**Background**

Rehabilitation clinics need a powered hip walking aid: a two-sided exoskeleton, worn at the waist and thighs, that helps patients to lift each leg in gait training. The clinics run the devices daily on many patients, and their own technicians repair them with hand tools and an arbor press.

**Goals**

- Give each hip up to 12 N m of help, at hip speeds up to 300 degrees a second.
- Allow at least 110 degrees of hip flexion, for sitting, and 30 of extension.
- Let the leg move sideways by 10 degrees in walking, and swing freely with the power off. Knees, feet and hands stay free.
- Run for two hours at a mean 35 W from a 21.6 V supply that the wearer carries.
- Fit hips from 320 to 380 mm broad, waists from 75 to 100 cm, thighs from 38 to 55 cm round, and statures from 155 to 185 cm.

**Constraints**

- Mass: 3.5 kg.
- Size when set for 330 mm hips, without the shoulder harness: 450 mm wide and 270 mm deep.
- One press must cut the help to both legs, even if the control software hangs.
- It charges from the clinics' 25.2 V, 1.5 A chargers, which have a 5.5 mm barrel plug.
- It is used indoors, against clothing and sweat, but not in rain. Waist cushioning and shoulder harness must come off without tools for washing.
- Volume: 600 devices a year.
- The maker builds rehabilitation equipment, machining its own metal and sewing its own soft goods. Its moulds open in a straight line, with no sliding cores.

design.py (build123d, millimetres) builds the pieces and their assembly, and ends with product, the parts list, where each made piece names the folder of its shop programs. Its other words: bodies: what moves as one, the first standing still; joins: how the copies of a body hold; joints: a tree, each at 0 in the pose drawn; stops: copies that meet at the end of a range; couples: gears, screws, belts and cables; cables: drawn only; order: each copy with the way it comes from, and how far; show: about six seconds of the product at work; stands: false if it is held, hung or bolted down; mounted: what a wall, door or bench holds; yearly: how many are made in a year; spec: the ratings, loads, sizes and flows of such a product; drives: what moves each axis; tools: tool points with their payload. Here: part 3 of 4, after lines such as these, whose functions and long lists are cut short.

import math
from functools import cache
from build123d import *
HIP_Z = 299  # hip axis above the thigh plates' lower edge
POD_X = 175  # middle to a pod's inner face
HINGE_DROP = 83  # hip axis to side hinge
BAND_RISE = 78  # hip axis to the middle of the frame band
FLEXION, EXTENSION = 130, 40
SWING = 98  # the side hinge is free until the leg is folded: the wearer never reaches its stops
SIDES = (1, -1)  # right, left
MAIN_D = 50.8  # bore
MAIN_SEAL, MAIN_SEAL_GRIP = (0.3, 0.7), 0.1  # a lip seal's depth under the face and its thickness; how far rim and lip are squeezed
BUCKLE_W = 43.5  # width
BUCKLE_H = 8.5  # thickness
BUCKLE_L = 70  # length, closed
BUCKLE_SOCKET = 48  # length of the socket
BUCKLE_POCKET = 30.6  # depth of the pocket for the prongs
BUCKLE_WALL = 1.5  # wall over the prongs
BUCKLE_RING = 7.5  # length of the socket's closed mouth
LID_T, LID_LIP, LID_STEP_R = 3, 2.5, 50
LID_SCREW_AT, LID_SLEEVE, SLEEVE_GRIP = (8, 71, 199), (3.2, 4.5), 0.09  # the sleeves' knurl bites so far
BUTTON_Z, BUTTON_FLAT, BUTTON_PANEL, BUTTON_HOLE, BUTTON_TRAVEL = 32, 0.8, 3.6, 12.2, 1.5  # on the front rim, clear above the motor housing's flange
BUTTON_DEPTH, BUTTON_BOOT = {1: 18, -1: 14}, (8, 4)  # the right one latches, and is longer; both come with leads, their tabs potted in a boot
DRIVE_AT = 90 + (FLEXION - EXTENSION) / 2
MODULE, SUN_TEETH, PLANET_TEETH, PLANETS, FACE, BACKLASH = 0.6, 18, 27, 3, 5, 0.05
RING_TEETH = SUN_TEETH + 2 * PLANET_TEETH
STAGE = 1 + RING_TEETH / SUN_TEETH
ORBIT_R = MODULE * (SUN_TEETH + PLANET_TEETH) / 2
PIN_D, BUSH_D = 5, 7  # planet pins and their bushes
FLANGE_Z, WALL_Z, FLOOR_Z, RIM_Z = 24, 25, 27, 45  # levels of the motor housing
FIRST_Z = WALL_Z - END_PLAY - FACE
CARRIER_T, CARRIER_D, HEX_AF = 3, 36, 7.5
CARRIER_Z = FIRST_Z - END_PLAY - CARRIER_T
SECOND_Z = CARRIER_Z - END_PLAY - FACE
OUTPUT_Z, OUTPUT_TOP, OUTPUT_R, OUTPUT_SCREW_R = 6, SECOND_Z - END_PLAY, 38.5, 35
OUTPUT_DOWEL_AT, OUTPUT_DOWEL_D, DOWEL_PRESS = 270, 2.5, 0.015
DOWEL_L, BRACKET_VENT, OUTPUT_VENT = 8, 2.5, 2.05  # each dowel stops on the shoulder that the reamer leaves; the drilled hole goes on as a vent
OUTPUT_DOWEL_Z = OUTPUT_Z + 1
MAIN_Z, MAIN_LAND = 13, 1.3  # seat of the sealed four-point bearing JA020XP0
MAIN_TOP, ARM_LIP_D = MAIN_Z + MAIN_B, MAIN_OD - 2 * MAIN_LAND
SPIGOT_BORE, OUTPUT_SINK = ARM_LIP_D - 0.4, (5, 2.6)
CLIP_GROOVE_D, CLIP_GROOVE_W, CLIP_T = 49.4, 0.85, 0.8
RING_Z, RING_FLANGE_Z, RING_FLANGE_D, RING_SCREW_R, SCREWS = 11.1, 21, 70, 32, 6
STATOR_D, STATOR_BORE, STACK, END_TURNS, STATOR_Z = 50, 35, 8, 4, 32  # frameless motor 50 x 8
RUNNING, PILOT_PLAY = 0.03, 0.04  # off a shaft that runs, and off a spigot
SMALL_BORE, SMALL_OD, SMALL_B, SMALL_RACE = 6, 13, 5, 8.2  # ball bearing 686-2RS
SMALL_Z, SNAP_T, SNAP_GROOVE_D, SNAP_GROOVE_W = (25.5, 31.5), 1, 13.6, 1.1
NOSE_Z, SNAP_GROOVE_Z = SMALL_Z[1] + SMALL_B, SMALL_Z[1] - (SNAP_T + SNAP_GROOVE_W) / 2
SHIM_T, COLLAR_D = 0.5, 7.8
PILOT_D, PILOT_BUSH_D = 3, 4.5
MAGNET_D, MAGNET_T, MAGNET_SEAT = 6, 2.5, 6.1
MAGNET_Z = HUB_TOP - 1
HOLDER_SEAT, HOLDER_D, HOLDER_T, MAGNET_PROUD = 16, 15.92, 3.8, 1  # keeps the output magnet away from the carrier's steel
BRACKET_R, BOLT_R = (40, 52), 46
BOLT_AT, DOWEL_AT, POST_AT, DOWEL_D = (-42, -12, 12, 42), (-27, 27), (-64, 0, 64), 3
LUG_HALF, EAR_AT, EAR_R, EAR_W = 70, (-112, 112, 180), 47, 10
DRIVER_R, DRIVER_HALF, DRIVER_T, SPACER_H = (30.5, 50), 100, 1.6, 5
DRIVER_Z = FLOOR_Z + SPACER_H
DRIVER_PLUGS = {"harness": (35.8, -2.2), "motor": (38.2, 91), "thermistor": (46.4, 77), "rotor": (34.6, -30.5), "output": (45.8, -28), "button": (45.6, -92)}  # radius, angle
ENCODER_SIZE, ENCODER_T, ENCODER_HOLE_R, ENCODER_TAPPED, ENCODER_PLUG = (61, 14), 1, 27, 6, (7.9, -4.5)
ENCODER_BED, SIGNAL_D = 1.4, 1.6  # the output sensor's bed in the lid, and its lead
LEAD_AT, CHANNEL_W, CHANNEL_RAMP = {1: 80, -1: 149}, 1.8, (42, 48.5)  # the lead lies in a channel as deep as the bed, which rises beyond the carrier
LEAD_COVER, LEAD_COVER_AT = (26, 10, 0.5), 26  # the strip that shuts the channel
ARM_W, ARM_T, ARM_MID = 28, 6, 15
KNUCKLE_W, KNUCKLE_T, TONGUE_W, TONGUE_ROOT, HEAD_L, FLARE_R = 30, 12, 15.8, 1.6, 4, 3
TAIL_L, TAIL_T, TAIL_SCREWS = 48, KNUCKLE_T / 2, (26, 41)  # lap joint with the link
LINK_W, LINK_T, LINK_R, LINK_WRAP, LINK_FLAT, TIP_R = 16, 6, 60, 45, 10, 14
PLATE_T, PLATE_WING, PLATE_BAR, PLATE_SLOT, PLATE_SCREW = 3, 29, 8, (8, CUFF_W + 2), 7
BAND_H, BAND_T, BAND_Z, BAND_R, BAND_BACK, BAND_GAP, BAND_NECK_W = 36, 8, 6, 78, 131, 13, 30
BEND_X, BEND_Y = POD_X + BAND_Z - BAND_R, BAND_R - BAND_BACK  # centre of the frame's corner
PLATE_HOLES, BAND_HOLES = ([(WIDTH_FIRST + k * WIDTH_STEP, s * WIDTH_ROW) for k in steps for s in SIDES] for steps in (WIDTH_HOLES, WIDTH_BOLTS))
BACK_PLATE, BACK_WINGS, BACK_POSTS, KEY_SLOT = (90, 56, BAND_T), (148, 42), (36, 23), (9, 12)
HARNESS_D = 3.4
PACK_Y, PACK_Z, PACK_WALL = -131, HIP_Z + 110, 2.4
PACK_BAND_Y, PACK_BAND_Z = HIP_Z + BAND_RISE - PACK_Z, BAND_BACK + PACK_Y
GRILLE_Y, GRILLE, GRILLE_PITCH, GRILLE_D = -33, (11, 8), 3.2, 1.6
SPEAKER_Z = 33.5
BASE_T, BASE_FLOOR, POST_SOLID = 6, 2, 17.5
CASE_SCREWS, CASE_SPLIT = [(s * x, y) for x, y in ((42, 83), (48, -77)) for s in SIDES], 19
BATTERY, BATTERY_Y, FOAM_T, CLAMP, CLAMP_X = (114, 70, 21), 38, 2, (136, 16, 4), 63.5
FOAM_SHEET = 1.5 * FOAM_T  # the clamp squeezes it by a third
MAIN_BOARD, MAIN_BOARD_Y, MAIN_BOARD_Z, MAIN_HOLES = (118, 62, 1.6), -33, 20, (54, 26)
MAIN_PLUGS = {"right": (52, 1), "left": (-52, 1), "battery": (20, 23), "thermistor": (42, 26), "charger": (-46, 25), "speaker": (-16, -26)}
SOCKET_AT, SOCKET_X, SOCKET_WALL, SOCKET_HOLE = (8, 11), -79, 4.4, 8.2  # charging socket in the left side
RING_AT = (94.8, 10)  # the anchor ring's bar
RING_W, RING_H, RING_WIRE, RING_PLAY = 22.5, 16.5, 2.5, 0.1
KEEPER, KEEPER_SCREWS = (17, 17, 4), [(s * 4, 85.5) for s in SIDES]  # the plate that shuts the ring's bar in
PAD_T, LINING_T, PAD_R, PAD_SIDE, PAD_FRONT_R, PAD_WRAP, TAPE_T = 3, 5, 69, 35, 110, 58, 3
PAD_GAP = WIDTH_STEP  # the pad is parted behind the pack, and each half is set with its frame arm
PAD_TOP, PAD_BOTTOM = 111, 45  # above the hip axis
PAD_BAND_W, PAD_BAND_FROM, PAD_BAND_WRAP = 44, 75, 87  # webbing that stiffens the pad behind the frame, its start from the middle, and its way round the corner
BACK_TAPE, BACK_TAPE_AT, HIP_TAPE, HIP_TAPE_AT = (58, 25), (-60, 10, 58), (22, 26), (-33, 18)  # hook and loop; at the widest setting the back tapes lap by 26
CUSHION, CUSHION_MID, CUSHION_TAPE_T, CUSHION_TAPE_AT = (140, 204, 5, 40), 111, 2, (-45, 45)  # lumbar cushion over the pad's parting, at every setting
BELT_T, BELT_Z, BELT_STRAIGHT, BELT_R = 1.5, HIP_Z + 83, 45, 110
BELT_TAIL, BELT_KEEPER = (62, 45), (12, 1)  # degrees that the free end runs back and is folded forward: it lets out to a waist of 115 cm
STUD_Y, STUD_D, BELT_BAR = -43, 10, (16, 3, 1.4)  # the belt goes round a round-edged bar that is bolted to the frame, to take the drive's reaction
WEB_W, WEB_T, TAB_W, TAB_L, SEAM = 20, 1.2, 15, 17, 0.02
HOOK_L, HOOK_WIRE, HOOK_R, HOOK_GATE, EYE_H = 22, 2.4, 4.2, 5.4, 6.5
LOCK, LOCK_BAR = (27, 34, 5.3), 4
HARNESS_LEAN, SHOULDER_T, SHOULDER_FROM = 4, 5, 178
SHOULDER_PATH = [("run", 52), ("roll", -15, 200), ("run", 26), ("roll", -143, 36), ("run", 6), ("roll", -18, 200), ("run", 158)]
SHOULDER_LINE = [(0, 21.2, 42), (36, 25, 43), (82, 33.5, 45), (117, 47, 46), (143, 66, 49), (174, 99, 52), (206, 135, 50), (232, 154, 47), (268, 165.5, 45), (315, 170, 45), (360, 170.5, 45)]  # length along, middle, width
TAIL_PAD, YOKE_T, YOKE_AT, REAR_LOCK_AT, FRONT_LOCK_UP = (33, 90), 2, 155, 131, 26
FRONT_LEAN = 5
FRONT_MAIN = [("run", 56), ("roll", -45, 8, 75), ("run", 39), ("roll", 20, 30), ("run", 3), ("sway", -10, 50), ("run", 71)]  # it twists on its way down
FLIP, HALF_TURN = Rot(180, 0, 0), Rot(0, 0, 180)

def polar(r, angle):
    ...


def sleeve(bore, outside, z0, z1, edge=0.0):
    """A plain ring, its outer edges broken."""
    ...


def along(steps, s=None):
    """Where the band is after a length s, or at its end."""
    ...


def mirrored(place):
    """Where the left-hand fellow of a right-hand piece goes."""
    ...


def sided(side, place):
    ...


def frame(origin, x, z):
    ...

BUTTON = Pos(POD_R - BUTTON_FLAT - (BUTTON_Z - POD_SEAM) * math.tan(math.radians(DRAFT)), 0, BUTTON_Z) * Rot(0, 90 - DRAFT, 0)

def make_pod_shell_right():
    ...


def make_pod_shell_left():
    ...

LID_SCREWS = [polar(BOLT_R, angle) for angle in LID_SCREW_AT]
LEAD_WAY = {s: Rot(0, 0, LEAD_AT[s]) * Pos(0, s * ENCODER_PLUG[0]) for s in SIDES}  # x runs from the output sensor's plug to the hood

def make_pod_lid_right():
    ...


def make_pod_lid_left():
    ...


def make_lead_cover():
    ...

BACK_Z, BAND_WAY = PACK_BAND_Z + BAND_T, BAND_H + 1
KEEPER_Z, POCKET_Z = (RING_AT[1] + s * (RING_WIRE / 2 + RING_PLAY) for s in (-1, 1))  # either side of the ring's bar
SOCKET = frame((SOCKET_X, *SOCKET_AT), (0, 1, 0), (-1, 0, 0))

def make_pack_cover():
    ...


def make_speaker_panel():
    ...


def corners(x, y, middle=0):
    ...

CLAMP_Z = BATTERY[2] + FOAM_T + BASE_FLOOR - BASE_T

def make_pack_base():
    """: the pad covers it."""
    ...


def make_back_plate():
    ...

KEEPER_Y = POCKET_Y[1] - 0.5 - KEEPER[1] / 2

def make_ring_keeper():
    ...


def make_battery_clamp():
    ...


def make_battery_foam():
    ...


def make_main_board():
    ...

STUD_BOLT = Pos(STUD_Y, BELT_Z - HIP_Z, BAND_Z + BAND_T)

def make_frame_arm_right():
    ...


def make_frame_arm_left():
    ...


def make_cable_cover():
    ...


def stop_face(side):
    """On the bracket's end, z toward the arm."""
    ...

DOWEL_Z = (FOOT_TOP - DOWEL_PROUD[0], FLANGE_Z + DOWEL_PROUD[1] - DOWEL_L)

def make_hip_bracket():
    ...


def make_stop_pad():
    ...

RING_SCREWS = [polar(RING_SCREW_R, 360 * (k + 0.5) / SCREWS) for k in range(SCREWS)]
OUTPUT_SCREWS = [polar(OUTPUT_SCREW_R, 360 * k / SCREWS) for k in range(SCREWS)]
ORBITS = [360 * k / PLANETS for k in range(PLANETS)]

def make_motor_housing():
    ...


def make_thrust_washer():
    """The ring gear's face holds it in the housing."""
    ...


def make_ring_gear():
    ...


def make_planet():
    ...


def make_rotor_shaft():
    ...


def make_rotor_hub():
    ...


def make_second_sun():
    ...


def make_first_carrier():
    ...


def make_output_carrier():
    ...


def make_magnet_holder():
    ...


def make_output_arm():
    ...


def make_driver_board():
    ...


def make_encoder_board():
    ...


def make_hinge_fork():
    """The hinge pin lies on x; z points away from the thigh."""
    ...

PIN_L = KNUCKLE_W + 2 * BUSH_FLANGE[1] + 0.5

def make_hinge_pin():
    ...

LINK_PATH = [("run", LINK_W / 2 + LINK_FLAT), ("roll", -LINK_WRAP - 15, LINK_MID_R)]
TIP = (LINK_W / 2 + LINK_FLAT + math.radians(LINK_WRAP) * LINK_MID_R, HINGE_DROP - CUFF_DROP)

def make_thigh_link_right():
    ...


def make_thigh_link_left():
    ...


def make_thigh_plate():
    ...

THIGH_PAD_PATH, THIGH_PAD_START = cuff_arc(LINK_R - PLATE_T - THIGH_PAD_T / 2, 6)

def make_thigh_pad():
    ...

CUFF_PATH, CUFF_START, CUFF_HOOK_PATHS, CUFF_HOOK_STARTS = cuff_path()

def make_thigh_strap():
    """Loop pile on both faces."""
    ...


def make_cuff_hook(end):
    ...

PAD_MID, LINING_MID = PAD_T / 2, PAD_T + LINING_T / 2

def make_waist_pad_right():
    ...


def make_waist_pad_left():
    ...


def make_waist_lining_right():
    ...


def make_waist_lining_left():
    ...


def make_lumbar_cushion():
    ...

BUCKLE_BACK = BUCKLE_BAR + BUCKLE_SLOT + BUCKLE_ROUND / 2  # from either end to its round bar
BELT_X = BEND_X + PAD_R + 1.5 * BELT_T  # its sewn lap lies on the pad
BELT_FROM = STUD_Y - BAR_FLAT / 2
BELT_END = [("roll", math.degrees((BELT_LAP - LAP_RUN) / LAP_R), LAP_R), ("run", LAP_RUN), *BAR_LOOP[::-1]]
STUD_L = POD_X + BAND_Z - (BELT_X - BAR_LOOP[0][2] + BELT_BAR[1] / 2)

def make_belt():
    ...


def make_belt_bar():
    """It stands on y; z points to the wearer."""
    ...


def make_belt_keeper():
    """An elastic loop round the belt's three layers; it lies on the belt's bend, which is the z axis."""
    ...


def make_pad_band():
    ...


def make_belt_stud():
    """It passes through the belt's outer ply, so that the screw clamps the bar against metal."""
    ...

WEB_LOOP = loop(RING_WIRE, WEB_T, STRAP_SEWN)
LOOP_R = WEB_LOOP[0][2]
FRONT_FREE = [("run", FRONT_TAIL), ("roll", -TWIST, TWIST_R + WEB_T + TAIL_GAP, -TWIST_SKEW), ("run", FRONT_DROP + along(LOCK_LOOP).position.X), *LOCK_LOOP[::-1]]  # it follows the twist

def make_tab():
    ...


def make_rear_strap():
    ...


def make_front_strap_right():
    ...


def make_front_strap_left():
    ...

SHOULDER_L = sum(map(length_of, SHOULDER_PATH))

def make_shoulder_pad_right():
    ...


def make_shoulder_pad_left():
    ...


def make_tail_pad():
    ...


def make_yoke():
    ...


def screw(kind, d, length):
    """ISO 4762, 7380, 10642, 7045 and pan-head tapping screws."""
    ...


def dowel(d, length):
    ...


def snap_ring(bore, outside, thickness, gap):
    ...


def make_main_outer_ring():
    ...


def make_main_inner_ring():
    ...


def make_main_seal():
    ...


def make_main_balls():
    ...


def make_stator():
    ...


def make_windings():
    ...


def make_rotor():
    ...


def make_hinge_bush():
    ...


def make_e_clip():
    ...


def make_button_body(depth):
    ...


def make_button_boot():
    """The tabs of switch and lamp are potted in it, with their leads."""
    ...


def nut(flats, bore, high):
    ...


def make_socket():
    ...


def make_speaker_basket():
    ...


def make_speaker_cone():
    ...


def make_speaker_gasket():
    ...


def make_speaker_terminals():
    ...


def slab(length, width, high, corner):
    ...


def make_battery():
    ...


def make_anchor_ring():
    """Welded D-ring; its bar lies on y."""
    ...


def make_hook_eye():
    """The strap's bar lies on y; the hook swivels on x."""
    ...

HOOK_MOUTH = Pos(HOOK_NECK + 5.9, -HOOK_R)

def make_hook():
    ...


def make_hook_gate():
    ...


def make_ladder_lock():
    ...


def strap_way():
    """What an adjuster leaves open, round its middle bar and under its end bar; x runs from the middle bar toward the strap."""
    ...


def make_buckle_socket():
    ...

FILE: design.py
def make_buckle_plug():
    tip, base = BUCKLE_POCKET - 1, BUCKLE_L - BUCKLE_SOCKET
    arm, thick = 0.42 * BUCKLE_W - 0.2, 0.09 * BUCKLE_W
    with BuildPart() as plug:
        with BuildSketch(Plane.XY.offset(BUCKLE_WALL + 0.2)):
            for side in (-1, 1):  # prongs, each with a shoulder behind the socket's mouth
                with BuildLine():
                    Polyline((1, side * (arm - thick)), (1, side * arm), (-BUCKLE_RING - 0.2, side * arm), (-BUCKLE_RING - 0.2, side * BUCKLE_W / 2))
                    Spline((-BUCKLE_RING - 0.2, side * BUCKLE_W / 2), (-0.5 * (BUCKLE_RING + tip), side * 0.47 * BUCKLE_W), (-tip, side * 0.24 * BUCKLE_W))
                    Polyline((-tip, side * 0.24 * BUCKLE_W), (-tip, side * 0.17 * BUCKLE_W), (-0.5 * (BUCKLE_RING + tip), side * (arm - thick)), (1, side * (arm - thick)))
                make_face()
            with Locations((1 - tip * 0.42, 0)):
                Rectangle(tip * 0.84, 0.12 * BUCKLE_W)  # the guide between them
        extrude(amount=BUCKLE_H - 2 * BUCKLE_WALL - 0.4)
        with BuildSketch(Plane.XZ):  # side view of the half that stays outside
            Polygon((0.1, 0), (0.1, BUCKLE_H), (0.2 * base, BUCKLE_H), (base, 0.7 * BUCKLE_H), (base, 0.3 * BUCKLE_H), (0.2 * base, 0), align=None)
        extrude(amount=BUCKLE_W / 2, both=True)
        fillet(plug.edges().group_by(Axis.X)[-1].filter_by(Axis.Z), 0.1 * BUCKLE_W)
        add(Pos(base - BUCKLE_BACK) * strap_way(), mode=Mode.SUBTRACT)
    return plug.part


# ================================================================ places
NAME = {1: "right", -1: "left"}
POD = {s: sided(s, frame((POD_X, 0, HIP_Z), (0, 1, 0), (1, 0, 0))) for s in SIDES}
DRIVE = {s: POD[s] * Rot(0, 0, 90 + s * (DRIVE_AT - 90)) for s in SIDES}
OUTPUT_SENSOR = {s: POD[s] * Pos(0, 0, ENCODER_BED) * Rot(0, 0, 180 + s * (LEAD_AT[s] - 90)) for s in SIDES}
KNUCKLE = {s: POD[s] * Pos(0, -HINGE_DROP, ARM_MID) for s in SIDES}
LINK = KNUCKLE[1] * Pos(-LINK_W / 2, 0, -LINK_T / 2)
CUFF = LINK * along(LINK_PATH, TIP[0]) * Pos(0, TIP[1], -LINK_T / 2)
PACK = frame((0, PACK_Y, PACK_Z), (1, 0, 0), (0, -1, 0))
SPEAKER = PACK * Pos(0, GRILLE_Y, SPEAKER_Z)
PAD, LINING = (frame((PAD_GAP, BEND_Y - PAD_R + depth, HIP_Z + PAD_TOP), (1, 0, 0), (0, -1, 0)) for depth in (PAD_MID, LINING_MID))
LUMBAR = frame((0, BEND_Y - PAD_R + PAD_T + LINING_T, HIP_Z + CUSHION_MID), (-1, 0, 0), (0, 1, 0))
TAPE_X = [s * (PAD_GAP + BACK_TAPE[0] / 2) for s in SIDES]
BELT = frame((BELT_X, BELT_FROM, BELT_Z), (0, 1, 0), (1, 0, 0)) * along(BELT_END).inverse()
STUD = POD[1] * STUD_BOLT * Pos(0, 0, -BAND_T - STUD_L)
BAR = STUD * FLIP * Pos(0, 0, BELT_BAR[1] / 2)
CLASP = frame((0, BEND_Y + BELT_STRAIGHT + BELT_R - BELT_T / 2, BELT_Z), (-1, 0, 0), (0, 1, 0)) * Pos(BUCKLE_SOCKET - BUCKLE_L / 2)
BELT_BEND = Pos(BELT_X - BELT_R, BEND_Y + BELT_STRAIGHT, BELT_Z) * Rot(0, 0, 80 - BELT_TAIL[0] + BELT_TAIL[1])
PAD_BAND = frame((PAD_BAND_FROM, BEND_Y - PAD_R - BELT_T / 2, HIP_Z + BAND_RISE), (1, 0, 0), (0, -1, 0))
CATCH = HOOK_L - (HOOK_WIRE + RING_WIRE) / 2 - 0.1  # from a hook's bar to the crown of its ring
PACK_RING = PACK * Pos(0, *RING_AT) * Rot(0, 0, 90)
BACK = PACK_RING * Pos(RING_H) * Rot(0, HARNESS_LEAN, 0) * Pos(CATCH)  # the rear hook's bar: x up the back, z rearward
BACK_FACE = BACK * Pos(0, 0, -LOOP_R - WEB_T / 2)
SHOULDER = BACK_FACE * Pos(SHOULDER_FROM, 0, -SHOULDER_T / 2)
REAR_LOCK = BACK_FACE * Pos(REAR_LOCK_AT)
FRONT_LOCK = SHOULDER * along(SHOULDER_PATH, SHOULDER_L - FRONT_LOCK_UP) * Pos(0, -SHOULDER_LINE[-1][1], SHOULDER_T / 2) * Rot(0, 0, FRONT_LEAN)
FRONT = FRONT_LOCK * Pos(LOCK_BAR, 0, WEB_T / 2)
FRONT_EYE = FRONT * along(FRONT_MAIN) * Pos(0, 0, LOOP_R)
CROWN = (FRONT_EYE * Pos(CATCH)).position
SIDE_RING = frame((BELT_X + (BELT_T + WEB_T) / 2 + LOOP_R, CROWN.Y, CROWN.Z - RING_H), (0, 0, 1), (1, 0, 0))
FRONT_HOOK = frame(FRONT_EYE.position, Plane(FRONT_EYE).x_dir, Plane(FRONT_EYE).x_dir.cross(Vector(1, 0, 0)))
HOOKS = [BACK * HALF_TURN * Rot(90, 0, 0), FRONT_HOOK, mirrored(FRONT_HOOK) * Rot(0, 180, 0)]
REAR_START, FRONT_START = (along(steps).inverse() for steps in (WEB_LOOP[::-1], FRONT_FREE))


def both(place):
    """A piece that is symmetric across its own y, on the right and on the left."""
    return [place, mirrored(place) * HALF_TURN]


def in_pods(part, *places, frames=POD):
    return [frames[s] * place * part for s in SIDES for place in places or [Location()]]


def in_drives(part, *places):
    return in_pods(part, *places, frames=DRIVE)


def paired(part, *places):
    return [sided(s, place) * part for s in SIDES for place in places]


def ring_of(r, angles, z, turn=Location()):
    return [Pos(*polar(r, a), z) * turn for a in angles]


if __name__ == "__main__":
    tapping, m4x8 = screw("pan", 2.9, 9.5), screw("button", 4, 8)
    orbits = lambda z: [Rot(0, 0, a) * Pos(ORBIT_R, 0, z) for a in ORBITS]
    across, cap, button_nut = Rot(0, 90, 0), sleeve(0, 9, -1, 1.8, 0.25), nut(14, 12, 3)
    assembly = Compound(children=[
        PACK * Pos(0, PACK_BAND_Y, BACK_Z) * make_back_plate(),  # Back plate-1
        POD[1] * make_frame_arm_right(),  # Frame arm right-1

        POD[-1] * make_frame_arm_left(),  # Frame arm left-1
        *[PACK * Pos(s * x, PACK_BAND_Y + y, PACK_BAND_Z) * FLIP * screw("button", 4, 16) for s in SIDES for x, y in BAND_HOLES],  # Back plate screw
        *[Pos(s * BEND_X, BEND_Y, HIP_Z + BAND_RISE) * Rot(0, 90 - 90 * s, 0) * make_cable_cover() for s in SIDES],  # Cable cover
        PACK * make_pack_base(),  # Pack base-1
        PACK * Pos(0, KEEPER_Y, KEEPER_Z - KEEPER[2]) * make_ring_keeper(),  # Ring keeper-1
        *[PACK * Pos(x, y, KEEPER_Z - KEEPER[2]) * FLIP * screw("pan", 2.9, 13) for x, y in KEEPER_SCREWS],  # Keeper screw
        PACK * make_pack_cover(),  # Pack cover-1
        PACK * make_speaker_panel(),  # Speaker panel-1
        SPEAKER * make_speaker_basket(),  # Speaker basket-1
        SPEAKER * make_speaker_cone(),  # Speaker cone-1
        SPEAKER * make_speaker_gasket(),  # Speaker gasket-1
        SPEAKER * make_speaker_terminals(),  # Speaker terminals-1
        PACK * SOCKET * Pos(0, 0, 0.1) * make_socket(),  # Charging socket-1
        PACK * SOCKET * Pos(0, 0, -SOCKET_WALL - 4) * nut(13, 8, 4),  # Socket nut-1
        PACK * Pos(0, BATTERY_Y, BASE_FLOOR - BASE_T) * make_battery(),  # Battery-1
        PACK * Pos(0, BATTERY_Y, CLAMP_Z - FOAM_SHEET) * make_battery_foam(),  # Battery foam-1
        PACK * Pos(0, BATTERY_Y, CLAMP_Z) * make_battery_clamp(),  # Battery clamp-1
        PACK * Pos(0, MAIN_BOARD_Y, MAIN_BOARD_Z) * make_main_board(),  # Main board-1
        *[PACK * Pos(x, y, BACK_Z + BACK_PLATE[2]) * screw("pan", 2.9, 16) for x, y in corners(*BACK_POSTS, PACK_BAND_Y)],  # Base screw
        *[PACK * Pos(x, y, MAIN_BOARD_Z + MAIN_BOARD[2]) * tapping for x, y in corners(*MAIN_HOLES, MAIN_BOARD_Y)],  # Main board screw
        *[PACK * Pos(s * CLAMP_X, BATTERY_Y, CLAMP_Z + CLAMP[2]) * screw("pan", 2.9, 13) for s in SIDES],  # Clamp screw
        *[PACK * Pos(x, y, CASE_SPLIT - 2) * FLIP * tapping for x, y in CASE_SCREWS],  # Cover screw
        *in_drives(make_motor_housing()),  # Motor housing
        *in_drives(make_stator(), Pos(0, 0, STATOR_Z)),  # Stator
        *in_drives(make_windings(), Pos(0, 0, STATOR_Z)),  # Windings
        *in_pods(make_rotor(), Pos(0, 0, STATOR_Z)),  # Rotor
        *in_pods(make_rotor_hub()),  # Rotor hub
        *in_pods(make_rotor_shaft()),  # Rotor shaft
        *in_pods(sleeve(SMALL_BORE, 8, 0, SHIM_T), Pos(0, 0, NOSE_Z)),  # Rotor shim
        *in_pods(sleeve(SMALL_BORE, 8, 0, SNAP_T), Pos(0, 0, SMALL_Z[1] - SNAP_T)),  # Bearing spacer
        *in_pods(sleeve(SMALL_RACE, SMALL_OD, 0, SMALL_B, 0.3), *[Pos(0, 0, z) for z in SMALL_Z]),  # Rotor bearing outer
        *in_pods(sleeve(SMALL_BORE, SMALL_RACE, 0, SMALL_B), *[Pos(0, 0, z) for z in SMALL_Z]),  # Rotor bearing inner
        *in_pods(snap_ring(11.4, SNAP_GROOVE_D, SNAP_T, 3), Pos(0, 0, SMALL_Z[1] - SNAP_T)),  # Bore snap ring
        *in_pods(sleeve(0, MAGNET_D, 0, MAGNET_T, 0.15), Pos(0, 0, MAGNET_Z), Pos(0, 0, OUTPUT_Z - MAGNET_PROUD)),  # Encoder magnet
        *in_pods(make_magnet_holder(), Pos(0, 0, OUTPUT_Z)),  # Magnet holder
        *in_drives(make_thrust_washer(), Pos(0, 0, WALL_Z)),  # Thrust washer
        *in_drives(make_ring_gear()),  # Ring gear
        *in_drives(screw("cap", 2.5, 6), *[Pos(x, y, FLOOR_Z) for x, y in RING_SCREWS]),  # Ring screw
        *in_pods(make_planet(), *orbits(FIRST_Z), *orbits(SECOND_Z)),  # Planet
        *in_pods(sleeve(PIN_D + RUNNING, BUSH_D, 0, FACE, 0.2), *orbits(FIRST_Z), *orbits(SECOND_Z)),  # Planet bush
        *in_pods(make_first_carrier()),  # First carrier
        *in_pods(dowel(PIN_D, 8), *orbits(CARRIER_Z)),  # First planet pin
        *in_pods(make_second_sun()),  # Second sun
        *in_pods(sleeve(PILOT_D, PILOT_BUSH_D, 0, CARRIER_T, 0.15), Pos(0, 0, CARRIER_Z)),  # Pilot bush
        *in_pods(make_output_carrier()),  # Output carrier
        *in_pods(dowel(PIN_D, 10), *orbits(OUTPUT_Z)),  # Second planet pin
        *in_pods(make_main_inner_ring(), Pos(0, 0, MAIN_Z)),  # Output bearing inner
        *in_pods(make_main_balls(), Pos(0, 0, MAIN_Z)),  # Output bearing balls
        *in_pods(make_main_outer_ring(), Pos(0, 0, MAIN_Z)),  # Output bearing outer
        *in_pods(make_main_seal(), Pos(0, 0, MAIN_Z + MAIN_SEAL[0]), Pos(0, 0, MAIN_TOP - sum(MAIN_SEAL))),  # Output bearing seal
        *in_pods(snap_ring(CLIP_GROOVE_D, MAIN_D + 2 * MAIN_LAND, CLIP_T, 3), Pos(0, 0, MAIN_Z - CLIP_T)),  # Shaft snap ring
        *in_pods(make_output_arm()),  # Output arm
        *in_pods(screw("cap", 2.5, 8), *[Pos(x, y, OUTPUT_Z + OUTPUT_SINK[1]) * FLIP for x, y in OUTPUT_SCREWS]),  # Output screw
        *in_pods(dowel(OUTPUT_DOWEL_D, DOWEL_L), Pos(*polar(OUTPUT_SCREW_R, OUTPUT_DOWEL_AT), OUTPUT_DOWEL_Z)),  # Output dowel
        *in_drives(make_hip_bracket()),  # Hip bracket
        *in_drives(make_stop_pad(), *map(stop_face, SIDES)),  # Stop pad
        *in_drives(dowel(DOWEL_D, DOWEL_L), *[place for z in DOWEL_Z for place in ring_of(BOLT_R, DOWEL_AT, z)]),  # Bracket dowel
        *in_drives(m4x8, *ring_of(BOLT_R, BOLT_AT, FLOOR_Z)),  # Housing screw
        *in_drives(screw("button", 4, 12), *ring_of(BOLT_R, BOLT_AT, BAND_Z, FLIP)),  # Frame screw
        *in_drives(sleeve(3.2, 6, 0, SPACER_H), *ring_of(BOLT_R, POST_AT, FLOOR_Z)),  # Board spacer
        *in_drives(make_driver_board(), Pos(0, 0, DRIVER_Z)),  # Driver board
        *in_drives(screw("button", 3, 16), *ring_of(BOLT_R, POST_AT, DRIVER_Z + DRIVER_T)),  # Driver screw
        *in_drives(make_encoder_board(), Pos(0, 0, RIM_Z + ENCODER_T) * Rot(0, 0, -90) * FLIP),  # Encoder board
        *[OUTPUT_SENSOR[s] * make_encoder_board() for s in SIDES],  # Encoder board
        *in_drives(screw("pan", 2, 5), *ring_of(ENCODER_HOLE_R, (90, 270), RIM_Z + ENCODER_T)),  # Encoder screw
        POD[1] * make_pod_shell_right(),  # Pod shell right-1
        POD[-1] * make_pod_shell_left(),  # Pod shell left-1
        *in_drives(screw("pan", 2.9, 13), *ring_of(EAR_R, EAR_AT, FLANGE_Z, FLIP)),  # Shell screw
        POD[1] * BUTTON * make_button_body(BUTTON_DEPTH[1]),  # Stop button body-1
        POD[1] * BUTTON * Pos(0, 0, -BUTTON_DEPTH[1]) * make_button_boot(),  # Stop button boot-1
        POD[1] * BUTTON * cap,  # Stop button cap-1
        POD[1] * BUTTON * Pos(0, 0, -BUTTON_PANEL - 3) * button_nut,  # Stop button nut-1
        mirrored(POD[1] * BUTTON) * make_button_body(BUTTON_DEPTH[-1]),  # Button body-1
        mirrored(POD[1] * BUTTON) * Pos(0, 0, -BUTTON_DEPTH[-1]) * make_button_boot(),  # Button boot-1
        mirrored(POD[1] * BUTTON) * cap,  # Button cap-1
        mirrored(POD[1] * BUTTON) * Pos(0, 0, -BUTTON_PANEL - 3) * button_nut,  # Button nut-1
        POD[1] * make_pod_lid_right(),  # Pod lid right-1
        POD[-1] * make_pod_lid_left(),  # Pod lid left-1
        *[sided(s, POD[1] * LEAD_WAY[s] * Pos(LEAD_COVER_AT, 0, LID_T)) * make_lead_cover() for s in SIDES],  # Lead cover
        *paired(sleeve(*LID_SLEEVE, 0, BAND_Z - LID_T, 0.2), *[POD[1] * Pos(x, y, LID_T) for x, y in LID_SCREWS]),  # Lid sleeve
        *paired(screw("button", 3, 8), *[POD[1] * Pos(x, y, LID_T) * FLIP for x, y in LID_SCREWS]),  # Lid screw
        *in_pods(make_hinge_fork(), frames=KNUCKLE),  # Hinge fork
        *in_pods(make_hinge_bush(), *[Pos(s * KNUCKLE_W / 2) * Rot(0, 90 * s, 0) for s in SIDES], frames=KNUCKLE),  # Hinge bush
        *paired(make_hinge_pin(), KNUCKLE[1] * Pos(-PIN_L / 2) * across),  # Hinge pin
        *paired(make_e_clip(), KNUCKLE[1] * Pos(PIN_L / 2 + 0.02) * across * Rot(0, 0, -90)),  # Hinge clip
        LINK * make_thigh_link_right(),  # Thigh link right-1
        mirrored(LINK) * make_thigh_link_left(),  # Thigh link left-1
        *in_pods(screw("sunk", 4, 12), *[Pos(0, -y, TAIL_T) for y in TAIL_SCREWS], frames=KNUCKLE),  # Link screw
        *paired(make_thigh_plate(), CUFF),  # Thigh plate
        *paired(screw("sunk", 4, 8), *[CUFF * Pos(0, s * PLATE_SCREW, -PLATE_T) * FLIP for s in SIDES]),  # Plate screw
        *[place * THIGH_PAD_START * make_thigh_pad() for place in both(CUFF)],  # Thigh pad
        *[place * CUFF_START * make_thigh_strap() for place in both(CUFF)],  # Thigh strap
        *[place * CUFF_HOOK_STARTS[0] * make_cuff_hook(0) for place in both(CUFF)],  # Inner cuff hook
        *[place * CUFF_HOOK_STARTS[1] * make_cuff_hook(1) for place in both(CUFF)],  # Outer cuff hook
        PAD * make_waist_pad_right(),  # Waist pad right-1
        mirrored(PAD) * make_waist_pad_left(),  # Waist pad left-1
        LINING * make_waist_lining_right(),  # Waist lining right-1
        mirrored(LINING) * make_waist_lining_left(),  # Waist lining left-1
        LUMBAR * Pos(0, 0, CUSHION_TAPE_T) * make_lumbar_cushion(),  # Lumbar cushion-1
        *[LUMBAR * Pos(-x, y) * slab(*BACK_TAPE, CUSHION_TAPE_T, 3) for x in TAPE_X for y in CUSHION_TAPE_AT],  # Cushion tape
        *[place * make_pad_band() for place in both(PAD_BAND)],  # Pad band
        *[PACK * Pos(x, y, -BASE_T - TAPE_T) * slab(*BACK_TAPE, TAPE_T, 3) for x in TAPE_X for y in BACK_TAPE_AT],  # Back tape
        *paired(slab(*HIP_TAPE, TAPE_T, 3), POD[1] * Pos(*HIP_TAPE_AT, -TAPE_T)),  # Hip tape
        *[place * make_belt() for place in both(BELT)],  # Belt
        *[place * make_belt_keeper() for place in (BELT_BEND, mirrored(BELT_BEND) * Rot(0, 180, 0))],  # Belt keeper
        *paired(make_belt_stud(), STUD),  # Belt stud
        *paired(make_belt_bar(), BAR),  # Belt bar
        *paired(screw("sunk", 4, 16), BAR * Pos(0, 0, BELT_BAR[1] / 2)),  # Belt screw
        CLASP * make_buckle_socket(),  # Buckle socket-1
        CLASP * make_buckle_plug(),  # Buckle plug-1
        *[place * make_anchor_ring() for place in (PACK_RING, *both(SIDE_RING))],  # Anchor ring
        *[place * make_hook_eye() for place in (BACK * HALF_TURN, *both(FRONT_EYE))],  # Hook eye
        *[place * make_hook() for place in HOOKS],  # Hook
        *[place * make_hook_gate() for place in HOOKS],  # Hook gate
        *[place * make_ladder_lock() for place in (REAR_LOCK, *both(FRONT_LOCK))],  # Ladder lock
        *[place * Pos(-LOCK_BAR - TAB_L, 0, WEB_T / 2) * make_tab() for place in (REAR_LOCK * HALF_TURN, *both(FRONT_LOCK))],  # Tab
        *[place * Pos(-TAB_L, 0, -LOOP_R) * make_tab() for place in both(SIDE_RING)],  # Tab
        BACK * Pos(0, 0, -LOOP_R) * REAR_START * make_rear_strap(),  # Rear strap-1
        FRONT * FRONT_START * make_front_strap_right(),  # Front strap right-1
        mirrored(FRONT * FRONT_START) * make_front_strap_left(),  # Front strap left-1
        BACK_FACE * Pos(SHOULDER_FROM, 0, -SHOULDER_T) * make_tail_pad(),  # Tail pad-1
        BACK_FACE * Pos(YOKE_AT) * make_yoke(),  # Yoke-1
        SHOULDER * make_shoulder_pad_right(),  # Shoulder pad right-1
        mirrored(SHOULDER) * make_shoulder_pad_left(),  # Shoulder pad left-1
    ])


# ================================================================ product
def xyz(place):
    return [round(v, 3) for v in place.position]


def way(place, x, y, z):
    return [round(v, 4) for v in (place * Pos(x, y, z)).position - place.position]


def of(side, name, count=1, first=0, last=None):
    """The copies of a piece on one side, where each side has count of them."""
    return [f"{name}-{(side < 0) * count + k + 1}" for k in range(count)][first:last]


def one(side, name):
    return of(side, name)[0]


def own(side, name):
    return f"{name} {NAME[side]}-1"


def numbers(name, count):
    return [f"{name}-{k + 1}" for k in range(count)]


def made(material, finish, *names, **more):
    return {name: {"folder": name.lower().replace(" ", "_"), "material": material, "finish": finish, **more} for name in names}


def unit(bought, material, finish, grams, **more):
    return {"bought": bought, "material": material, "finish": finish, "grams": grams, **more}


def lead(d, finish, points):
    """A cable on the frame, from corner to corner, each bend of 3.15 diameters' radius."""
    heads, r = [(b - a).normalized() for a, b in zip(points, points[1:])], 3.15 * d
    through = [(points[0], heads[0])]
    for corner, u, v in zip(points[1:], heads, heads[1:]):
        half = math.radians(u.get_angle(v) / 2)
        through += [(corner - u * r * math.tan(half), u), (corner + (v - u).normalized() * r * (1 / math.cos(half) - 1), (u + v).normalized()), (corner + v * r * math.tan(half), v)]
    return {"d": d, "finish": finish, "through": [["frame", *([round(c, 3) for c in v] for v in pair)] for pair in through + [(points[-1], heads[-1])]]}


def at(place, *points):
    return [(place * Pos(p)).position for p in points]


def round_axis(place, *points):
    """Points given as radius, angle and level."""
    return at(place, *[(*polar(r, angle), z) for r, angle, z in points])


MOTOR = "frameless torque motor 50 x 8, bore 26, 0.25 N m (0.7 peak), 24 V 63 W, with thermistor"
MAIN_BEARING = "thin section bearing 50.8 x 63.5 x 6.35, four-point, 4 kN, sealed on both sides"
STOP_BUTTON = "panel push button 12 mm, latching, flush, 2 A, blue ring lamp 3.3 V, potted, with four leads"
PUSH_BUTTON = "panel push button 12 mm, momentary, flush, short body, blue ring lamp 3.3 V, potted, with four leads"
SNAP_HOOK = "swivel snap hook with sprung gate, for 20 mm webbing"
LOUDSPEAKER = "small loudspeaker 40 x 5.5, 8 ohm, 1 W"
BUCKLE_NAME = "dual-adjust side-release buckle 38 mm, acetal, black"
BUTTON_THREAD, BUTTON_NUT_THREAD = ([{"male": male, "d": 12, "pitch": 0.75, "from": [0, 0, 0], "to": [0, 0, z]}] for male, z in ((True, -10), (False, 3)))
ANODISED, WEBBING = "black anodised", "black fabric"
pieces = {
    **made("PC-ABS", "white plastic", "Pack cover", "Pod shell right", "Pod shell left", "Pod lid right", "Pod lid left"),
    **made("PC-ABS", "black plastic", "Pack base", "Cable cover"),
    **made("ABS", "#a9a9ae plastic", "Speaker panel"),
    **made("PA6-GF30", "black plastic", "Thigh plate"),
    **made("aluminium 6061-T6", ANODISED, "Frame arm right", "Frame arm left", "Thigh link right", "Thigh link left", "Output arm", "Hinge fork", "Belt stud", "Belt bar"),
    **made("titanium Ti-6Al-4V", "grey anodised", "Back plate"),  # aluminium would tire at its holes
    **made("aluminium 6061-T6", "aluminium", "Battery clamp", "Ring keeper", "Hip bracket", "Motor housing", "Magnet holder"),
    **made("aluminium 7075-T6", "aluminium", "Rotor hub"),
    **made("case-hardening steel 16MnCr5", "steel", "Rotor shaft", "Second sun", "Planet"),
    **made("alloy steel 42CrMo4", "steel", "Ring gear", "First carrier", "Output carrier"),
    **made("stainless steel 420", "stainless steel", "Hinge pin"),
    **made("stainless spring steel 301", "stainless steel", "Thrust washer"),
    **made("rubber NBR", "black rubber", "Stop pad"),
    **made("PET", "black plastic", "Lead cover"),  # self-adhesive
    **made("foam", "dark grey foam", "Battery foam"),
    **made("foam", WEBBING, "Thigh pad", "Waist lining right", "Waist lining left", "Lumbar cushion", "Shoulder pad right", "Shoulder pad left", "Tail pad"),  # foam laminated with mesh on both faces
    **made("fabric", WEBBING, "Waist pad right", "Waist pad left"),  # quilted nylon shell
    **made("fabric", WEBBING, "Thigh strap", "Belt", "Pad band", "Tab", "Rear strap", "Front strap right", "Front strap left"),
    **made("leather", "#2c2a30 leather", "Yoke"),
    **made("FR4", "green", "Main board", "Driver board", "Encoder board"),  # lacquered against sweat and damp
    # The drive reverses at each step: screws that clamp metal only are set with medium threadlocker. It would crack PC-ABS,
    # so lid, plate and back plate screws have a dry nylon patch, and the lid screws clamp a brass sleeve.
    **{name: {"bought": size} for name, size in {
        "Back plate screw": "ISO7380 M4x16", "Housing screw": "ISO7380 M4x8", "Frame screw": "ISO7380 M4x12", "Driver screw": "ISO7380 M3x16", "Ring screw": "ISO4762 M2.5x6",
        "Output screw": "ISO4762 M2.5x8", "Lid screw": "ISO7380 M3x8", "Encoder screw": "ISO7045 M2x5", "Plate screw": "ISO10642 M4x8", "Base screw": "TAPPING 2.9x16",
        "Shell screw": "TAPPING 2.9x13", "Main board screw": "TAPPING 2.9x9.5", "Clamp screw": "TAPPING 2.9x13", "Cover screw": "TAPPING 2.9x9.5", "Keeper screw": "TAPPING 2.9x13", "Hinge clip": "DIN6799 5",
        "Rotor bearing outer": "BEARING 686", "Rotor bearing inner": "BEARING 686", "Output dowel": "ISO2338 2.5x8", "Bracket dowel": "ISO2338 3x8",
        "Charging socket": "JACK 5.5x2.1", "Socket nut": "ISO4035 M8x1"}.items()},
    "Link screw": {"bought": "ISO10642 M4x12", "finish": "blackened steel"},
    "Belt screw": {"bought": "ISO10642 M4x16", "finish": "blackened steel"},
    # The sensors lie on the axis, and read only a magnet whose poles lie across it.
    "Encoder magnet": unit("diametrically magnetised disc magnet 6 x 2.5, neodymium N35H, for on-axis angle sensors", "neodymium, nickel-plated", "nickel", 0.53),
    "Stator": unit(MOTOR, "laminated silicon steel", "steel", 39),
    "Windings": unit(MOTOR, "copper, potted", "copper", 44),
    "Rotor": unit(MOTOR, "steel ring with neodymium magnets", "nickel", 32),
    "Output bearing outer": unit(MAIN_BEARING, "bearing steel", "ground steel", 17.9),
    "Output bearing inner": unit(MAIN_BEARING, "bearing steel", "ground steel", 16),
    "Output bearing balls": unit(MAIN_BEARING, "steel balls in a brass cage", "brass", 5),
    # Each gear room is packed with 4 g of lithium EP grease, NLGI 1. The sealed output and rotor bearings shut it all round.
    "Output bearing seal": unit(MAIN_BEARING, "rubber NBR", "black rubber", 0.3),
    "Rotor shim": unit("shim ring 6 x 8 x 0.5", "steel", "steel", 0.1),
    "Bearing spacer": unit("shim ring 6 x 8 x 1", "steel", "steel", 0.2),  # the hub clamps both inner rings through it, not through the balls
    "Bore snap ring": unit("snap ring for a 13 mm bore, without lugs, groove 13.6 x 1.1", "spring steel", "blackened spring steel", 0.3, flexible=True),
    "Shaft snap ring": unit("light spiral retaining ring for a 2 inch shaft, groove 49.4 x 0.85", "spring steel", "blackened spring steel", 2, flexible=True),
    # As pressed in, a wrapped bush suits an f7 shaft: each planet's bush is then burnished to 5.03 H7, so that it runs on the m6 pin.
    "Planet bush": unit("wrapped composite bush 5 x 7 x 5", "steel strip with bronze and PTFE lining", "tin-plated steel", 0.7),
    "Pilot bush": unit("wrapped composite bush 3 x 4.5 x 3", "steel strip with bronze and PTFE lining", "tin-plated steel", 0.2),
    "First planet pin": unit("hardened dowel pin 5 m6 x 8, steel, ISO 8734", "hardened steel", "ground steel", 1.2),
    "Second planet pin": unit("hardened dowel pin 5 m6 x 10, steel, ISO 8734", "hardened steel", "ground steel", 1.5),
    "Board spacer": unit("aluminium round spacer M3 x 5, plain, outside 6", "aluminium", "aluminium", 0.3),
    "Lid sleeve": unit("knurled compression limiter M3, 3.2 x 4.5 x 3, brass", "brass", "brass", 0.2),
    "Hinge bush": unit("flanged plain bush 6 x 8 x 8, flange 12, plastic", "filled pa6 with solid lubricant", "dark grey plastic", 0.35),
    "Stop button body": unit(STOP_BUTTON, "stainless steel 304", "stainless steel", 6, threads=BUTTON_THREAD),
    "Stop button boot": unit(STOP_BUTTON, "epoxy in a nylon cup", "black plastic", 0.3),
    "Stop button cap": unit(STOP_BUTTON, "PC", "white plastic", 0.4),
    "Stop button nut": unit(STOP_BUTTON, "nickel brass", "nickel", 1.1, threads=BUTTON_NUT_THREAD),
    "Button body": unit(PUSH_BUTTON, "stainless steel 304", "stainless steel", 5, threads=BUTTON_THREAD),
    "Button boot": unit(PUSH_BUTTON, "epoxy in a nylon cup", "black plastic", 0.3),
    "Button cap": unit(PUSH_BUTTON, "PC", "white plastic", 0.4),
    "Button nut": unit(PUSH_BUTTON, "nickel brass", "nickel", 1.1, threads=BUTTON_NUT_THREAD),
    "Speaker basket": unit(LOUDSPEAKER, "zinc steel", "zinc steel", 10.3),
    "Speaker cone": unit(LOUDSPEAKER, "paper or polyester film", "black", 0.32, flexible=True),
    "Speaker gasket": unit(LOUDSPEAKER, "grey board", "grey", 0.18),
    "Speaker terminals": unit(LOUDSPEAKER, "epoxy board with solder pads", "green", 0.074),
    "Battery": unit("lithium-ion battery 21.6 V 3.5 Ah, 10 A (15 A peak), six 18650 cells with protection board, thermistor and XT30 plug", "cells in shrink sleeve", "blue plastic", 315),
    "Back tape": unit("hook-and-loop tape pair 58 x 25, self-adhesive hook side", "nylon fabric", WEBBING, 1),
    "Cushion tape": unit("hook-and-loop tape pair 58 x 25, low profile, sew-on", "nylon fabric", WEBBING, 0.8),
    "Hip tape": unit("hook-and-loop tape pair 22 x 26, self-adhesive hook side", "nylon fabric", WEBBING, 0.4),
    **{f"{end} cuff hook": unit("hook tape 45 x 48, sew-on", "nylon fabric", WEBBING, 0.7) for end in ("Inner", "Outer")},
    "Belt keeper": unit("elastic strap keeper 12 mm, for 38 mm webbing", "elastic fabric", WEBBING, 0.6),
    "Buckle socket": unit(BUCKLE_NAME, "pom", "black plastic", 7.4),
    "Buckle plug": unit(BUCKLE_NAME, "pom", "black plastic", 5.6),
    "Ladder lock": unit("ladder lock adjuster 20 mm, acetal", "pom", "dark grey plastic", 3),
    "Anchor ring": unit("welded D-ring 20 mm, wire 2.5", "stainless steel 304", "chrome", 2.6),
    "Hook eye": unit(SNAP_HOOK, "zinc", "chrome", 2.4),
    "Hook": unit(SNAP_HOOK, "zinc", "chrome", 0.8),
    "Hook gate": unit(SNAP_HOOK, "spring steel", "chrome", 0.05, flexible=True),
}

bodies, joints, couples, drives, joins, stops, cables, order = {"frame": []}, [], [], [], [], [], [], []


def put(*copies, frm=None, travel=30, **more):
    """One step of the order."""
    flat = [c for some in copies for c in ([some] if isinstance(some, str) else some)]
    return {"put": flat, **({"from": list(frm), "travel": travel} if frm else {}), **more}


def group(name, *steps):
    return {"group": name, "steps": list(steps)}


X, REAR, FRONTWARD, UP = [1, 0, 0], (0, -1, 0), (0, 1, 0), (0, 0, 1)
order += [put("Back plate-1"), put("Frame arm right-1", "Frame arm left-1", frm=FRONTWARD), put(numbers("Back plate screw", 8), frm=FRONTWARD)]

for s in SIDES:
    n, out, inward = NAME[s], (s, 0, 0), (-s, 0, 0)
    planets, bushes = of(s, "Planet", 2 * PLANETS), of(s, "Planet bush", 2 * PLANETS)
    pins = of(s, "First planet pin", PLANETS) + of(s, "Second planet pin", PLANETS)
    outer, inner, magnets = of(s, "Rotor bearing outer", 2), of(s, "Rotor bearing inner", 2), of(s, "Encoder magnet", 2)
    housing, bracket, ring, arm, fork, shaft, hub, sun, carrier, output, plate, pad, strap = (one(s, name) for name in (
        "Motor housing", "Hip bracket", "Ring gear", "Output arm", "Hinge fork", "Rotor shaft", "Rotor hub", "Second sun", "First carrier", "Output carrier", "Thigh plate", "Thigh pad", "Thigh strap"))
    rotor_sensor, output_sensor = f"Encoder board-{1 + (s < 0)}", f"Encoder board-{3 + (s < 0)}"
    button = [f"{'Stop button' if s > 0 else 'Button'} {part}-1" for part in ("body", "cap", "boot", "nut")]
    seals, hooks, sleeves, dowels = of(s, "Output bearing seal", 2), [one(s, f"{end} cuff hook") for end in ("Inner", "Outer")], of(s, "Lid sleeve", 3), of(s, "Bracket dowel", 4)
    bodies[f"{n} arm"] = [arm, output, one(s, "Output bearing outer"), one(s, "Output bearing balls"), *seals, one(s, "Magnet holder"), magnets[1], one(s, "Output dowel"), one(s, "Hinge pin"), one(s, "Hinge clip"), *of(s, "Output screw", SCREWS), *pins[PLANETS:]]
    bodies[f"{n} leg"] = [fork, own(s, "Thigh link"), plate, pad, strap, *hooks, *of(s, "Hinge bush", 2), *of(s, "Link screw", 2), *of(s, "Plate screw", 2)]
    bodies[f"{n} carrier"] = [carrier, sun, one(s, "Pilot bush"), *pins[:PLANETS]]
    bodies[f"{n} rotor"] = [shaft, hub, one(s, "Rotor"), one(s, "Rotor shim"), one(s, "Bearing spacer"), magnets[0], *inner]
    bodies[f"{n} button"] = [button[1]]
    centre = xyz(POD[s] * Pos(0, 0, ARM_MID))
    joints += [{"name": f"{n} hip", "type": "hinge", "on": "frame", "moves": f"{n} arm", "at": centre, "axis": X, "range": [-EXTENSION, FLEXION]},
               {"name": f"{n} swing", "type": "hinge", "on": f"{n} arm", "moves": f"{n} leg", "at": xyz(KNUCKLE[s]), "axis": [0, -s, 0], "range": [-SWING, SWING],
                "after": {f"{NAME[-s]} hip": 90}, "holds_by": "load"},  # it swings freely on its pin, and the wearer's thigh sets it; to fold it inward, the other leg is lifted clear
               {"name": f"{n} carrier", "type": "hinge", "on": "frame", "moves": f"{n} carrier", "at": xyz(POD[s] * Pos(0, 0, CARRIER_Z + CARRIER_T / 2)), "axis": X},
               {"name": f"{n} rotor", "type": "hinge", "on": "frame", "moves": f"{n} rotor", "at": xyz(POD[s] * Pos(0, 0, SMALL_Z[1])), "axis": X},
               {"name": f"{n} button", "type": "slide", "on": "frame", "moves": f"{n} button", "at": xyz(sided(s, POD[1] * BUTTON)), "axis": way(sided(s, POD[1] * BUTTON), 0, 0, -1), "range": [0, BUTTON_TRAVEL]}]
    stops += [{"joint": f"{n} swing", "at": end, "between": [fork, arm]} for end in (-SWING, SWING)]
    for k, (planet, bush, pin) in enumerate(zip(planets, bushes, pins)):
        name, rider, z = f"{n} planet {k + 1}", *((f"{n} carrier", FIRST_Z) if k < PLANETS else (f"{n} arm", SECOND_Z))
        bodies[name] = [planet, bush]
        joints.append({"name": name, "type": "hinge", "on": rider, "moves": name, "at": xyz(POD[s] * Pos(*polar(ORBIT_R, ORBITS[k % PLANETS]), z + FACE / 2)), "axis": X})
        couples.append({"follows": name, "drive": f"{n} carrier" if k < PLANETS else f"{n} hip", "ratio": -RING_TEETH / PLANET_TEETH, "between": [planet, ring], "planet": True})
        joins += [[bush, planet, "press"], [pin, carrier if k < PLANETS else output, "press"]]
    couples += [{"follows": f"{n} carrier", "drive": f"{n} hip", "ratio": STAGE, "between": [sun, planets[PLANETS]], "planet": True},
                {"follows": f"{n} rotor", "drive": f"{n} carrier", "ratio": STAGE, "between": [shaft, planets[0]], "planet": True}]
    # 0.25 N m x 25 x 0.85 rated; the peak is the current limit, 0.57 N m at the motor; 300 deg/s is 1250 rpm
    drives.append({"joint": f"{n} hip", "by": [one(s, "Stator"), one(s, "Rotor")], "rated": 5.3, "peak": 12, "speed": 300, "brake": False})
    joins += [[one(s, "Stator"), housing, "glue"], [one(s, "Rotor"), hub, "glue"], [hub, shaft, "press"], [magnets[0], hub, "glue"], [magnets[1], one(s, "Magnet holder"), "glue"], [one(s, "Magnet holder"), output, "glue"], [sun, carrier, "press"],
              [one(s, "Pilot bush"), sun, "press"], [one(s, "Output dowel"), arm, "press"], [one(s, "Output bearing inner"), ring, "press"], [one(s, "Output bearing outer"), arm, "press"], [one(s, "Bore snap ring"), housing, "snap"],
              [one(s, "Shaft snap ring"), ring, "snap"], [output_sensor, own(s, "Pod lid"), "glue"], [one(s, "Lead cover"), own(s, "Pod lid"), "glue"], [one(s, "Cable cover"), own(s, "Frame arm"), "glue"], [pad, plate, "glue"], [strap, plate, "tie"],
              [one(s, "Hinge pin"), arm, "press"], *[[c, strap, "sew"] for c in hooks], *[[c, own(s, "Pod lid"), "press"] for c in sleeves],
              *[[race, housing, "press"] for race in outer], *[[c, bracket, "glue"] for c in of(s, "Stop pad", 2)],
              *[[c, bracket, "press"] for c in dowels], *[[c, fork, "press"] for c in of(s, "Hinge bush", 2)]]
    normal = way(sided(s, CUFF), 0, 0, -1)
    # The drive is built with its gear side up: each planet is dropped into mesh by itself, and the carrier's pins follow.
    # The rotor goes on before the stator, which its seat then guides over the magnets.
    drop = lambda first: [put(f"@{n} planet {first + k}", frm=inward) for k in range(PLANETS)]
    order += [
        *[group(f"{n} planet {k + 1}", put(planet), put(bush, frm=out)) for k, (planet, bush) in enumerate(zip(planets, bushes))],
        group(f"{n} rotor", put(hub), put(one(s, "Rotor"), frm=out)),
        group(f"{n} first carrier", put(carrier), put(sun, frm=inward), put(one(s, "Pilot bush"), pins[:PLANETS], frm=out)),
        group(f"{n} output carrier", put(output), put(pins[PLANETS:], frm=inward), put(one(s, "Magnet holder"), frm=inward), put(magnets[1], frm=inward)),
        group(f"{n} arm", put(arm), put(*[one(s, f"Output bearing {part}") for part in ("outer", "balls", "inner")], seals, frm=inward), put(one(s, "Output dowel"), frm=inward)),
        group(f"{n} bracket", put(bracket), put(dowels[:2], frm=inward), put(dowels[2:], frm=out), *[put(c, frm=way(DRIVE[s] * stop_face(end), 0, 0, 1), travel=10) for c, end in zip(of(s, "Stop pad", 2), SIDES)]),
        group(f"{n} drive", put(housing), put(one(s, "Bore snap ring"), frm=out), put(outer[0], inner[0], frm=inward), put(one(s, "Bearing spacer"), frm=out), put(outer[1], inner[1], frm=out),
              put(shaft, frm=inward), put(one(s, "Rotor shim"), frm=out), put(f"@{n} rotor", frm=out), put(one(s, "Stator"), one(s, "Windings"), frm=out), put(magnets[0], frm=out),
              put(one(s, "Thrust washer"), frm=inward), put(ring, frm=inward), put(of(s, "Ring screw", SCREWS), frm=out), *drop(1), put(f"@{n} first carrier", frm=inward),
              put(f"@{n} arm", frm=inward), put(one(s, "Shaft snap ring"), frm=inward), *drop(1 + PLANETS), put(f"@{n} output carrier", frm=inward), put(of(s, "Output screw", SCREWS), frm=inward),
              put(f"@{n} bracket", frm=inward), put(of(s, "Housing screw", 4), frm=out), put(of(s, "Board spacer", 3), frm=out), put(one(s, "Driver board"), frm=out), put(of(s, "Driver screw", 3), frm=out),
              put(rotor_sensor, frm=out), put(of(s, "Encoder screw", 2), frm=out)),
        put(f"@{n} drive", frm=out, travel=50), put(of(s, "Frame screw", 4), frm=inward), put(one(s, "Cable cover"), frm=(-s, 1, 0)),
        group(f"{n} shell", put(own(s, "Pod shell")), put(button[:3], frm=way(sided(s, POD[1] * BUTTON), 0, 0, 1)), put(button[3], frm=way(sided(s, POD[1] * BUTTON), 0, 0, -1), travel=20)),
        put(f"@{n} shell", frm=out, travel=60), put(of(s, "Shell screw", 3), frm=inward, travel=60),
        group(f"{n} lid", put(own(s, "Pod lid")), put(sleeves, frm=out), put(output_sensor, frm=out), put(one(s, "Lead cover"), frm=out)), put(f"@{n} lid", frm=inward), put(of(s, "Lid screw", 3), frm=inward),
        group(f"{n} leg", put(fork), *[put(c, frm=way(KNUCKLE[s], end, 0, 0), travel=20) for c, end in zip(of(s, "Hinge bush", 2), SIDES)], put(own(s, "Thigh link"), frm=inward),
              put(of(s, "Link screw", 2), frm=out), put(plate, frm=normal), put(of(s, "Plate screw", 2), frm=normal), put(pad, frm=normal), put(strap, in_place="threaded"), put(hooks, frm=UP, travel=60)),
        put(f"@{n} leg", frm=(0, 0, -1)), put(one(s, "Hinge pin"), frm=REAR, travel=40), put(one(s, "Hinge clip"), frm=(0, 0, -1), travel=12)]
    k = 2 + (s < 0)
    # Each belt bar is captive in its belt's sewn loop, and its screw clamps it on the stud.
    # The buckle is captive in the belt's two loops; its end bars pinch the free ends under tension, and let them slip when it is tilted.
    joins += [[one(s, "Hip tape"), own(s, "Pod lid"), "glue"], [one(s, "Belt keeper"), one(s, "Belt"), "sew"],
              *[[c, own(s, "Waist pad"), "sew"] for c in (one(s, "Hip tape"), one(s, "Pad band"), own(s, "Waist lining"), *of(s, "Back tape", 3))], *[[c, "Pack base-1", "glue"] for c in of(s, "Back tape", 3)],
              *[[c, on, "sew"] for c in of(s, "Cushion tape", 2) for on in (own(s, "Waist lining"), "Lumbar cushion-1")],
              [f"Tab-{k + 2}", one(s, "Belt"), "sew"], [f"Anchor ring-{k}", f"Tab-{k + 2}", "tie"], [f"Hook-{k}", f"Anchor ring-{k}", "linked"], [own(s, "Front strap"), f"Hook eye-{k}", "tie"],
              [own(s, "Front strap"), f"Ladder lock-{k}", "tie"], [f"Ladder lock-{k}", f"Tab-{k}", "sew"], [f"Tab-{k}", own(s, "Shoulder pad"), "sew"], [own(s, "Shoulder pad"), "Yoke-1", "sew"]]
joins += [["Speaker panel-1", "Pack cover-1", "glue"], ["Speaker gasket-1", "Speaker panel-1", "glue"], ["Battery foam-1", "Battery clamp-1", "glue"],
          ["Hook-1", "Anchor ring-1", "linked"], ["Rear strap-1", "Hook eye-1", "tie"], ["Rear strap-1", "Ladder lock-1", "tie"], ["Ladder lock-1", "Tab-1", "sew"],
          ["Tab-1", "Tail pad-1", "sew"], ["Tail pad-1", "Yoke-1", "sew"]]
order += [
    group("base", put("Pack base-1"), put("Anchor ring-1", frm=FRONTWARD), put("Ring keeper-1", frm=FRONTWARD), put(numbers("Keeper screw", 2), frm=FRONTWARD)),
    put("@base", frm=FRONTWARD), put(numbers("Base screw", 4), frm=REAR), put("Main board-1", frm=REAR), put(numbers("Main board screw", 4), frm=REAR), put("Battery-1", frm=REAR),
    group("clamp", put("Battery clamp-1"), put("Battery foam-1", frm=FRONTWARD)), put("@clamp", frm=REAR), put(numbers("Clamp screw", 2), frm=REAR),
    group("cover", put("Pack cover-1"), put("Speaker panel-1", frm=REAR), put([f"Speaker {part}-1" for part in ("basket", "cone", "gasket", "terminals")], frm=FRONTWARD, travel=45), put("Charging socket-1", frm=(-1, 0, 0)), put("Socket nut-1", frm=X, travel=20)),
    put("@cover", frm=REAR, travel=50), put(numbers("Cover screw", 4), frm=FRONTWARD),
    group("belt", put("Buckle socket-1", "Buckle plug-1"), put(numbers("Belt", 2), in_place="threaded"), put(numbers("Belt keeper", 2), in_place="threaded"), put(numbers("Belt bar", 2), frm=UP, travel=45),
          *[step for s in SIDES for k in [2 + (s < 0)] for step in (
              group(f"{NAME[s]} ring", put(f"Anchor ring-{k}"), put(f"Tab-{k + 2}", in_place="threaded")), put(f"@{NAME[s]} ring", one(s, "Belt stud"), frm=(s, 0, 0)))]),
    put("@belt", frm=UP, travel=120), *[put(one(s, name), frm=(-s, 0, 0), travel=20) for s in SIDES for name in ("Belt screw", "Hip tape")], put(numbers("Back tape", 6), frm=FRONTWARD),
    *[step for s in SIDES for step in (
        group(f"{NAME[s]} pad", put(own(s, "Waist pad")), put(own(s, "Waist lining"), frm=UP, travel=240), put(one(s, "Pad band"), frm=UP, travel=160), put(of(s, "Cushion tape", 2), frm=FRONTWARD)),
        put(f"@{NAME[s]} pad", path=[[-6 * s, 6, 0], [0, 0, 240]]))], put("Lumbar cushion-1", frm=FRONTWARD),
    *[put(f"Hook eye-{k + 1}", f"Hook-{k + 1}", f"Hook gate-{k + 1}", path=[way(place, CATCH - HOOK_MOUTH.position.X, 0, 0), way(place, 0, 20, 0)]) for k, place in enumerate(HOOKS)],
    group("harness", put("Yoke-1"), put("Tail pad-1", frm=FRONTWARD), *[put(own(s, "Shoulder pad"), frm=FRONTWARD, travel=10) for s in SIDES], put("Ladder lock-1", frm=REAR), put("Ladder lock-2", "Ladder lock-3", frm=FRONTWARD),
          put(numbers("Tab", 3), in_place="threaded")),
    put("@harness", frm=UP), put("Rear strap-1", "Front strap right-1", "Front strap left-1", in_place="threaded")]

# Rails: the battery gives 21.6 V, 10 A steadily and 15 A for seconds, through an XT30 plug, 2 x 1.5 mm2 and a 15 A fuse. Both hips at full torque and speed take 12 A.
#   The main board switches it on, and makes 5 V 2 A for the amplifier and 3.3 V 0.6 A for the logic. A second switch feeds both drives with 21.6 V.
#   Each driver board steps down its own 12 V 0.6 A for the gates and 3.3 V 0.5 A for the logic and sensors.
#   The socket takes 25.2 V 1.5 A from the charger, through a 2 A fuse, a switch and a diode. The charger wakes the controller, which closes that switch only with the cells at 0 to 45 C.
# Hip harness, 4 x 0.34 and 3 x 0.08 mm2, ETFE: drive supply on two 3 A pins a pole, CAN pair and button line, from the main board to each driver board.
#   A bight in the pack lets the frame out to its widest. No cable crosses a joint.
# Motor: three half bridges on its driver board, 3.4 A rated and 7.8 A peak, by 3 x 0.5 mm2; its thermistor goes to an analogue input. It has no brake and no fan.
#   At 12 N m and 300 deg/s it takes 75 W and loses 53: 5.9 A from the supply. Each driver holds its supply current to 6 A.
# Rotor sensor and output sensor: SPI of the driver board, six cores each. The output sensor's lead lies under a strip in the lid's channel, 2.5 clear of the carrier.
#   Its slack, by which the lid opens like a book, stands in the hood behind a fence.
# Buttons: a pair each for switch and lamp, to the driver board; the switch goes on to the main board. The left one sets the level of help.
#   The right one latches, and is power and stop: its contact carries the gate current of both switches, so that a press, or a broken wire, cuts the drives
#   without the controller. A watchdog resets a hung controller, which drops the drives' switch too.
# Speaker: the main board's amplifier, two wires. Battery thermistor: a pair to an analogue input.
# Every lead ends in a keyed plug (XT30, JST XH, PH, SH or SUR, Micro-Fit); the boards carry the sockets, and the plugs are left out
BOARD_TOP, DRIVER_TOP, SMALL_PLUG, LARGE_PLUG = MAIN_BOARD_Z + MAIN_BOARD[2], DRIVER_Z + DRIVER_T, 4.3, 7
UNDER_BAND, OVERHEAD = BAND_Z - HARNESS_D / 2 - 0.1, 43
BIGHT, LANE_IN = (14, -82), (2, -56)  # where the harness turns, so far below the main board that it pays out all four steps of the frame, and where it heads for its lane
BUTTON_WAY = {1: ((36.5, -171, 32), (36, -171, 42), (35, -140, 42)), -1: ((35, -195, 33), (35, -170, 34), (35, -143, 34), (35, -115, 34))}  # radius, angle and level; long enough to lift the shell
main_plug = lambda name, high, aside=0: (MAIN_PLUGS[name][0] + aside, MAIN_BOARD_Y + MAIN_PLUGS[name][1], BOARD_TOP + high)
into = lambda s, name, turn=0, high=OVERHEAD: round_axis(DRIVE[s] * Rot(0, 0, turn), (*DRIVER_PLUGS[name], high), (*DRIVER_PLUGS[name], DRIVER_TOP + SMALL_PLUG))
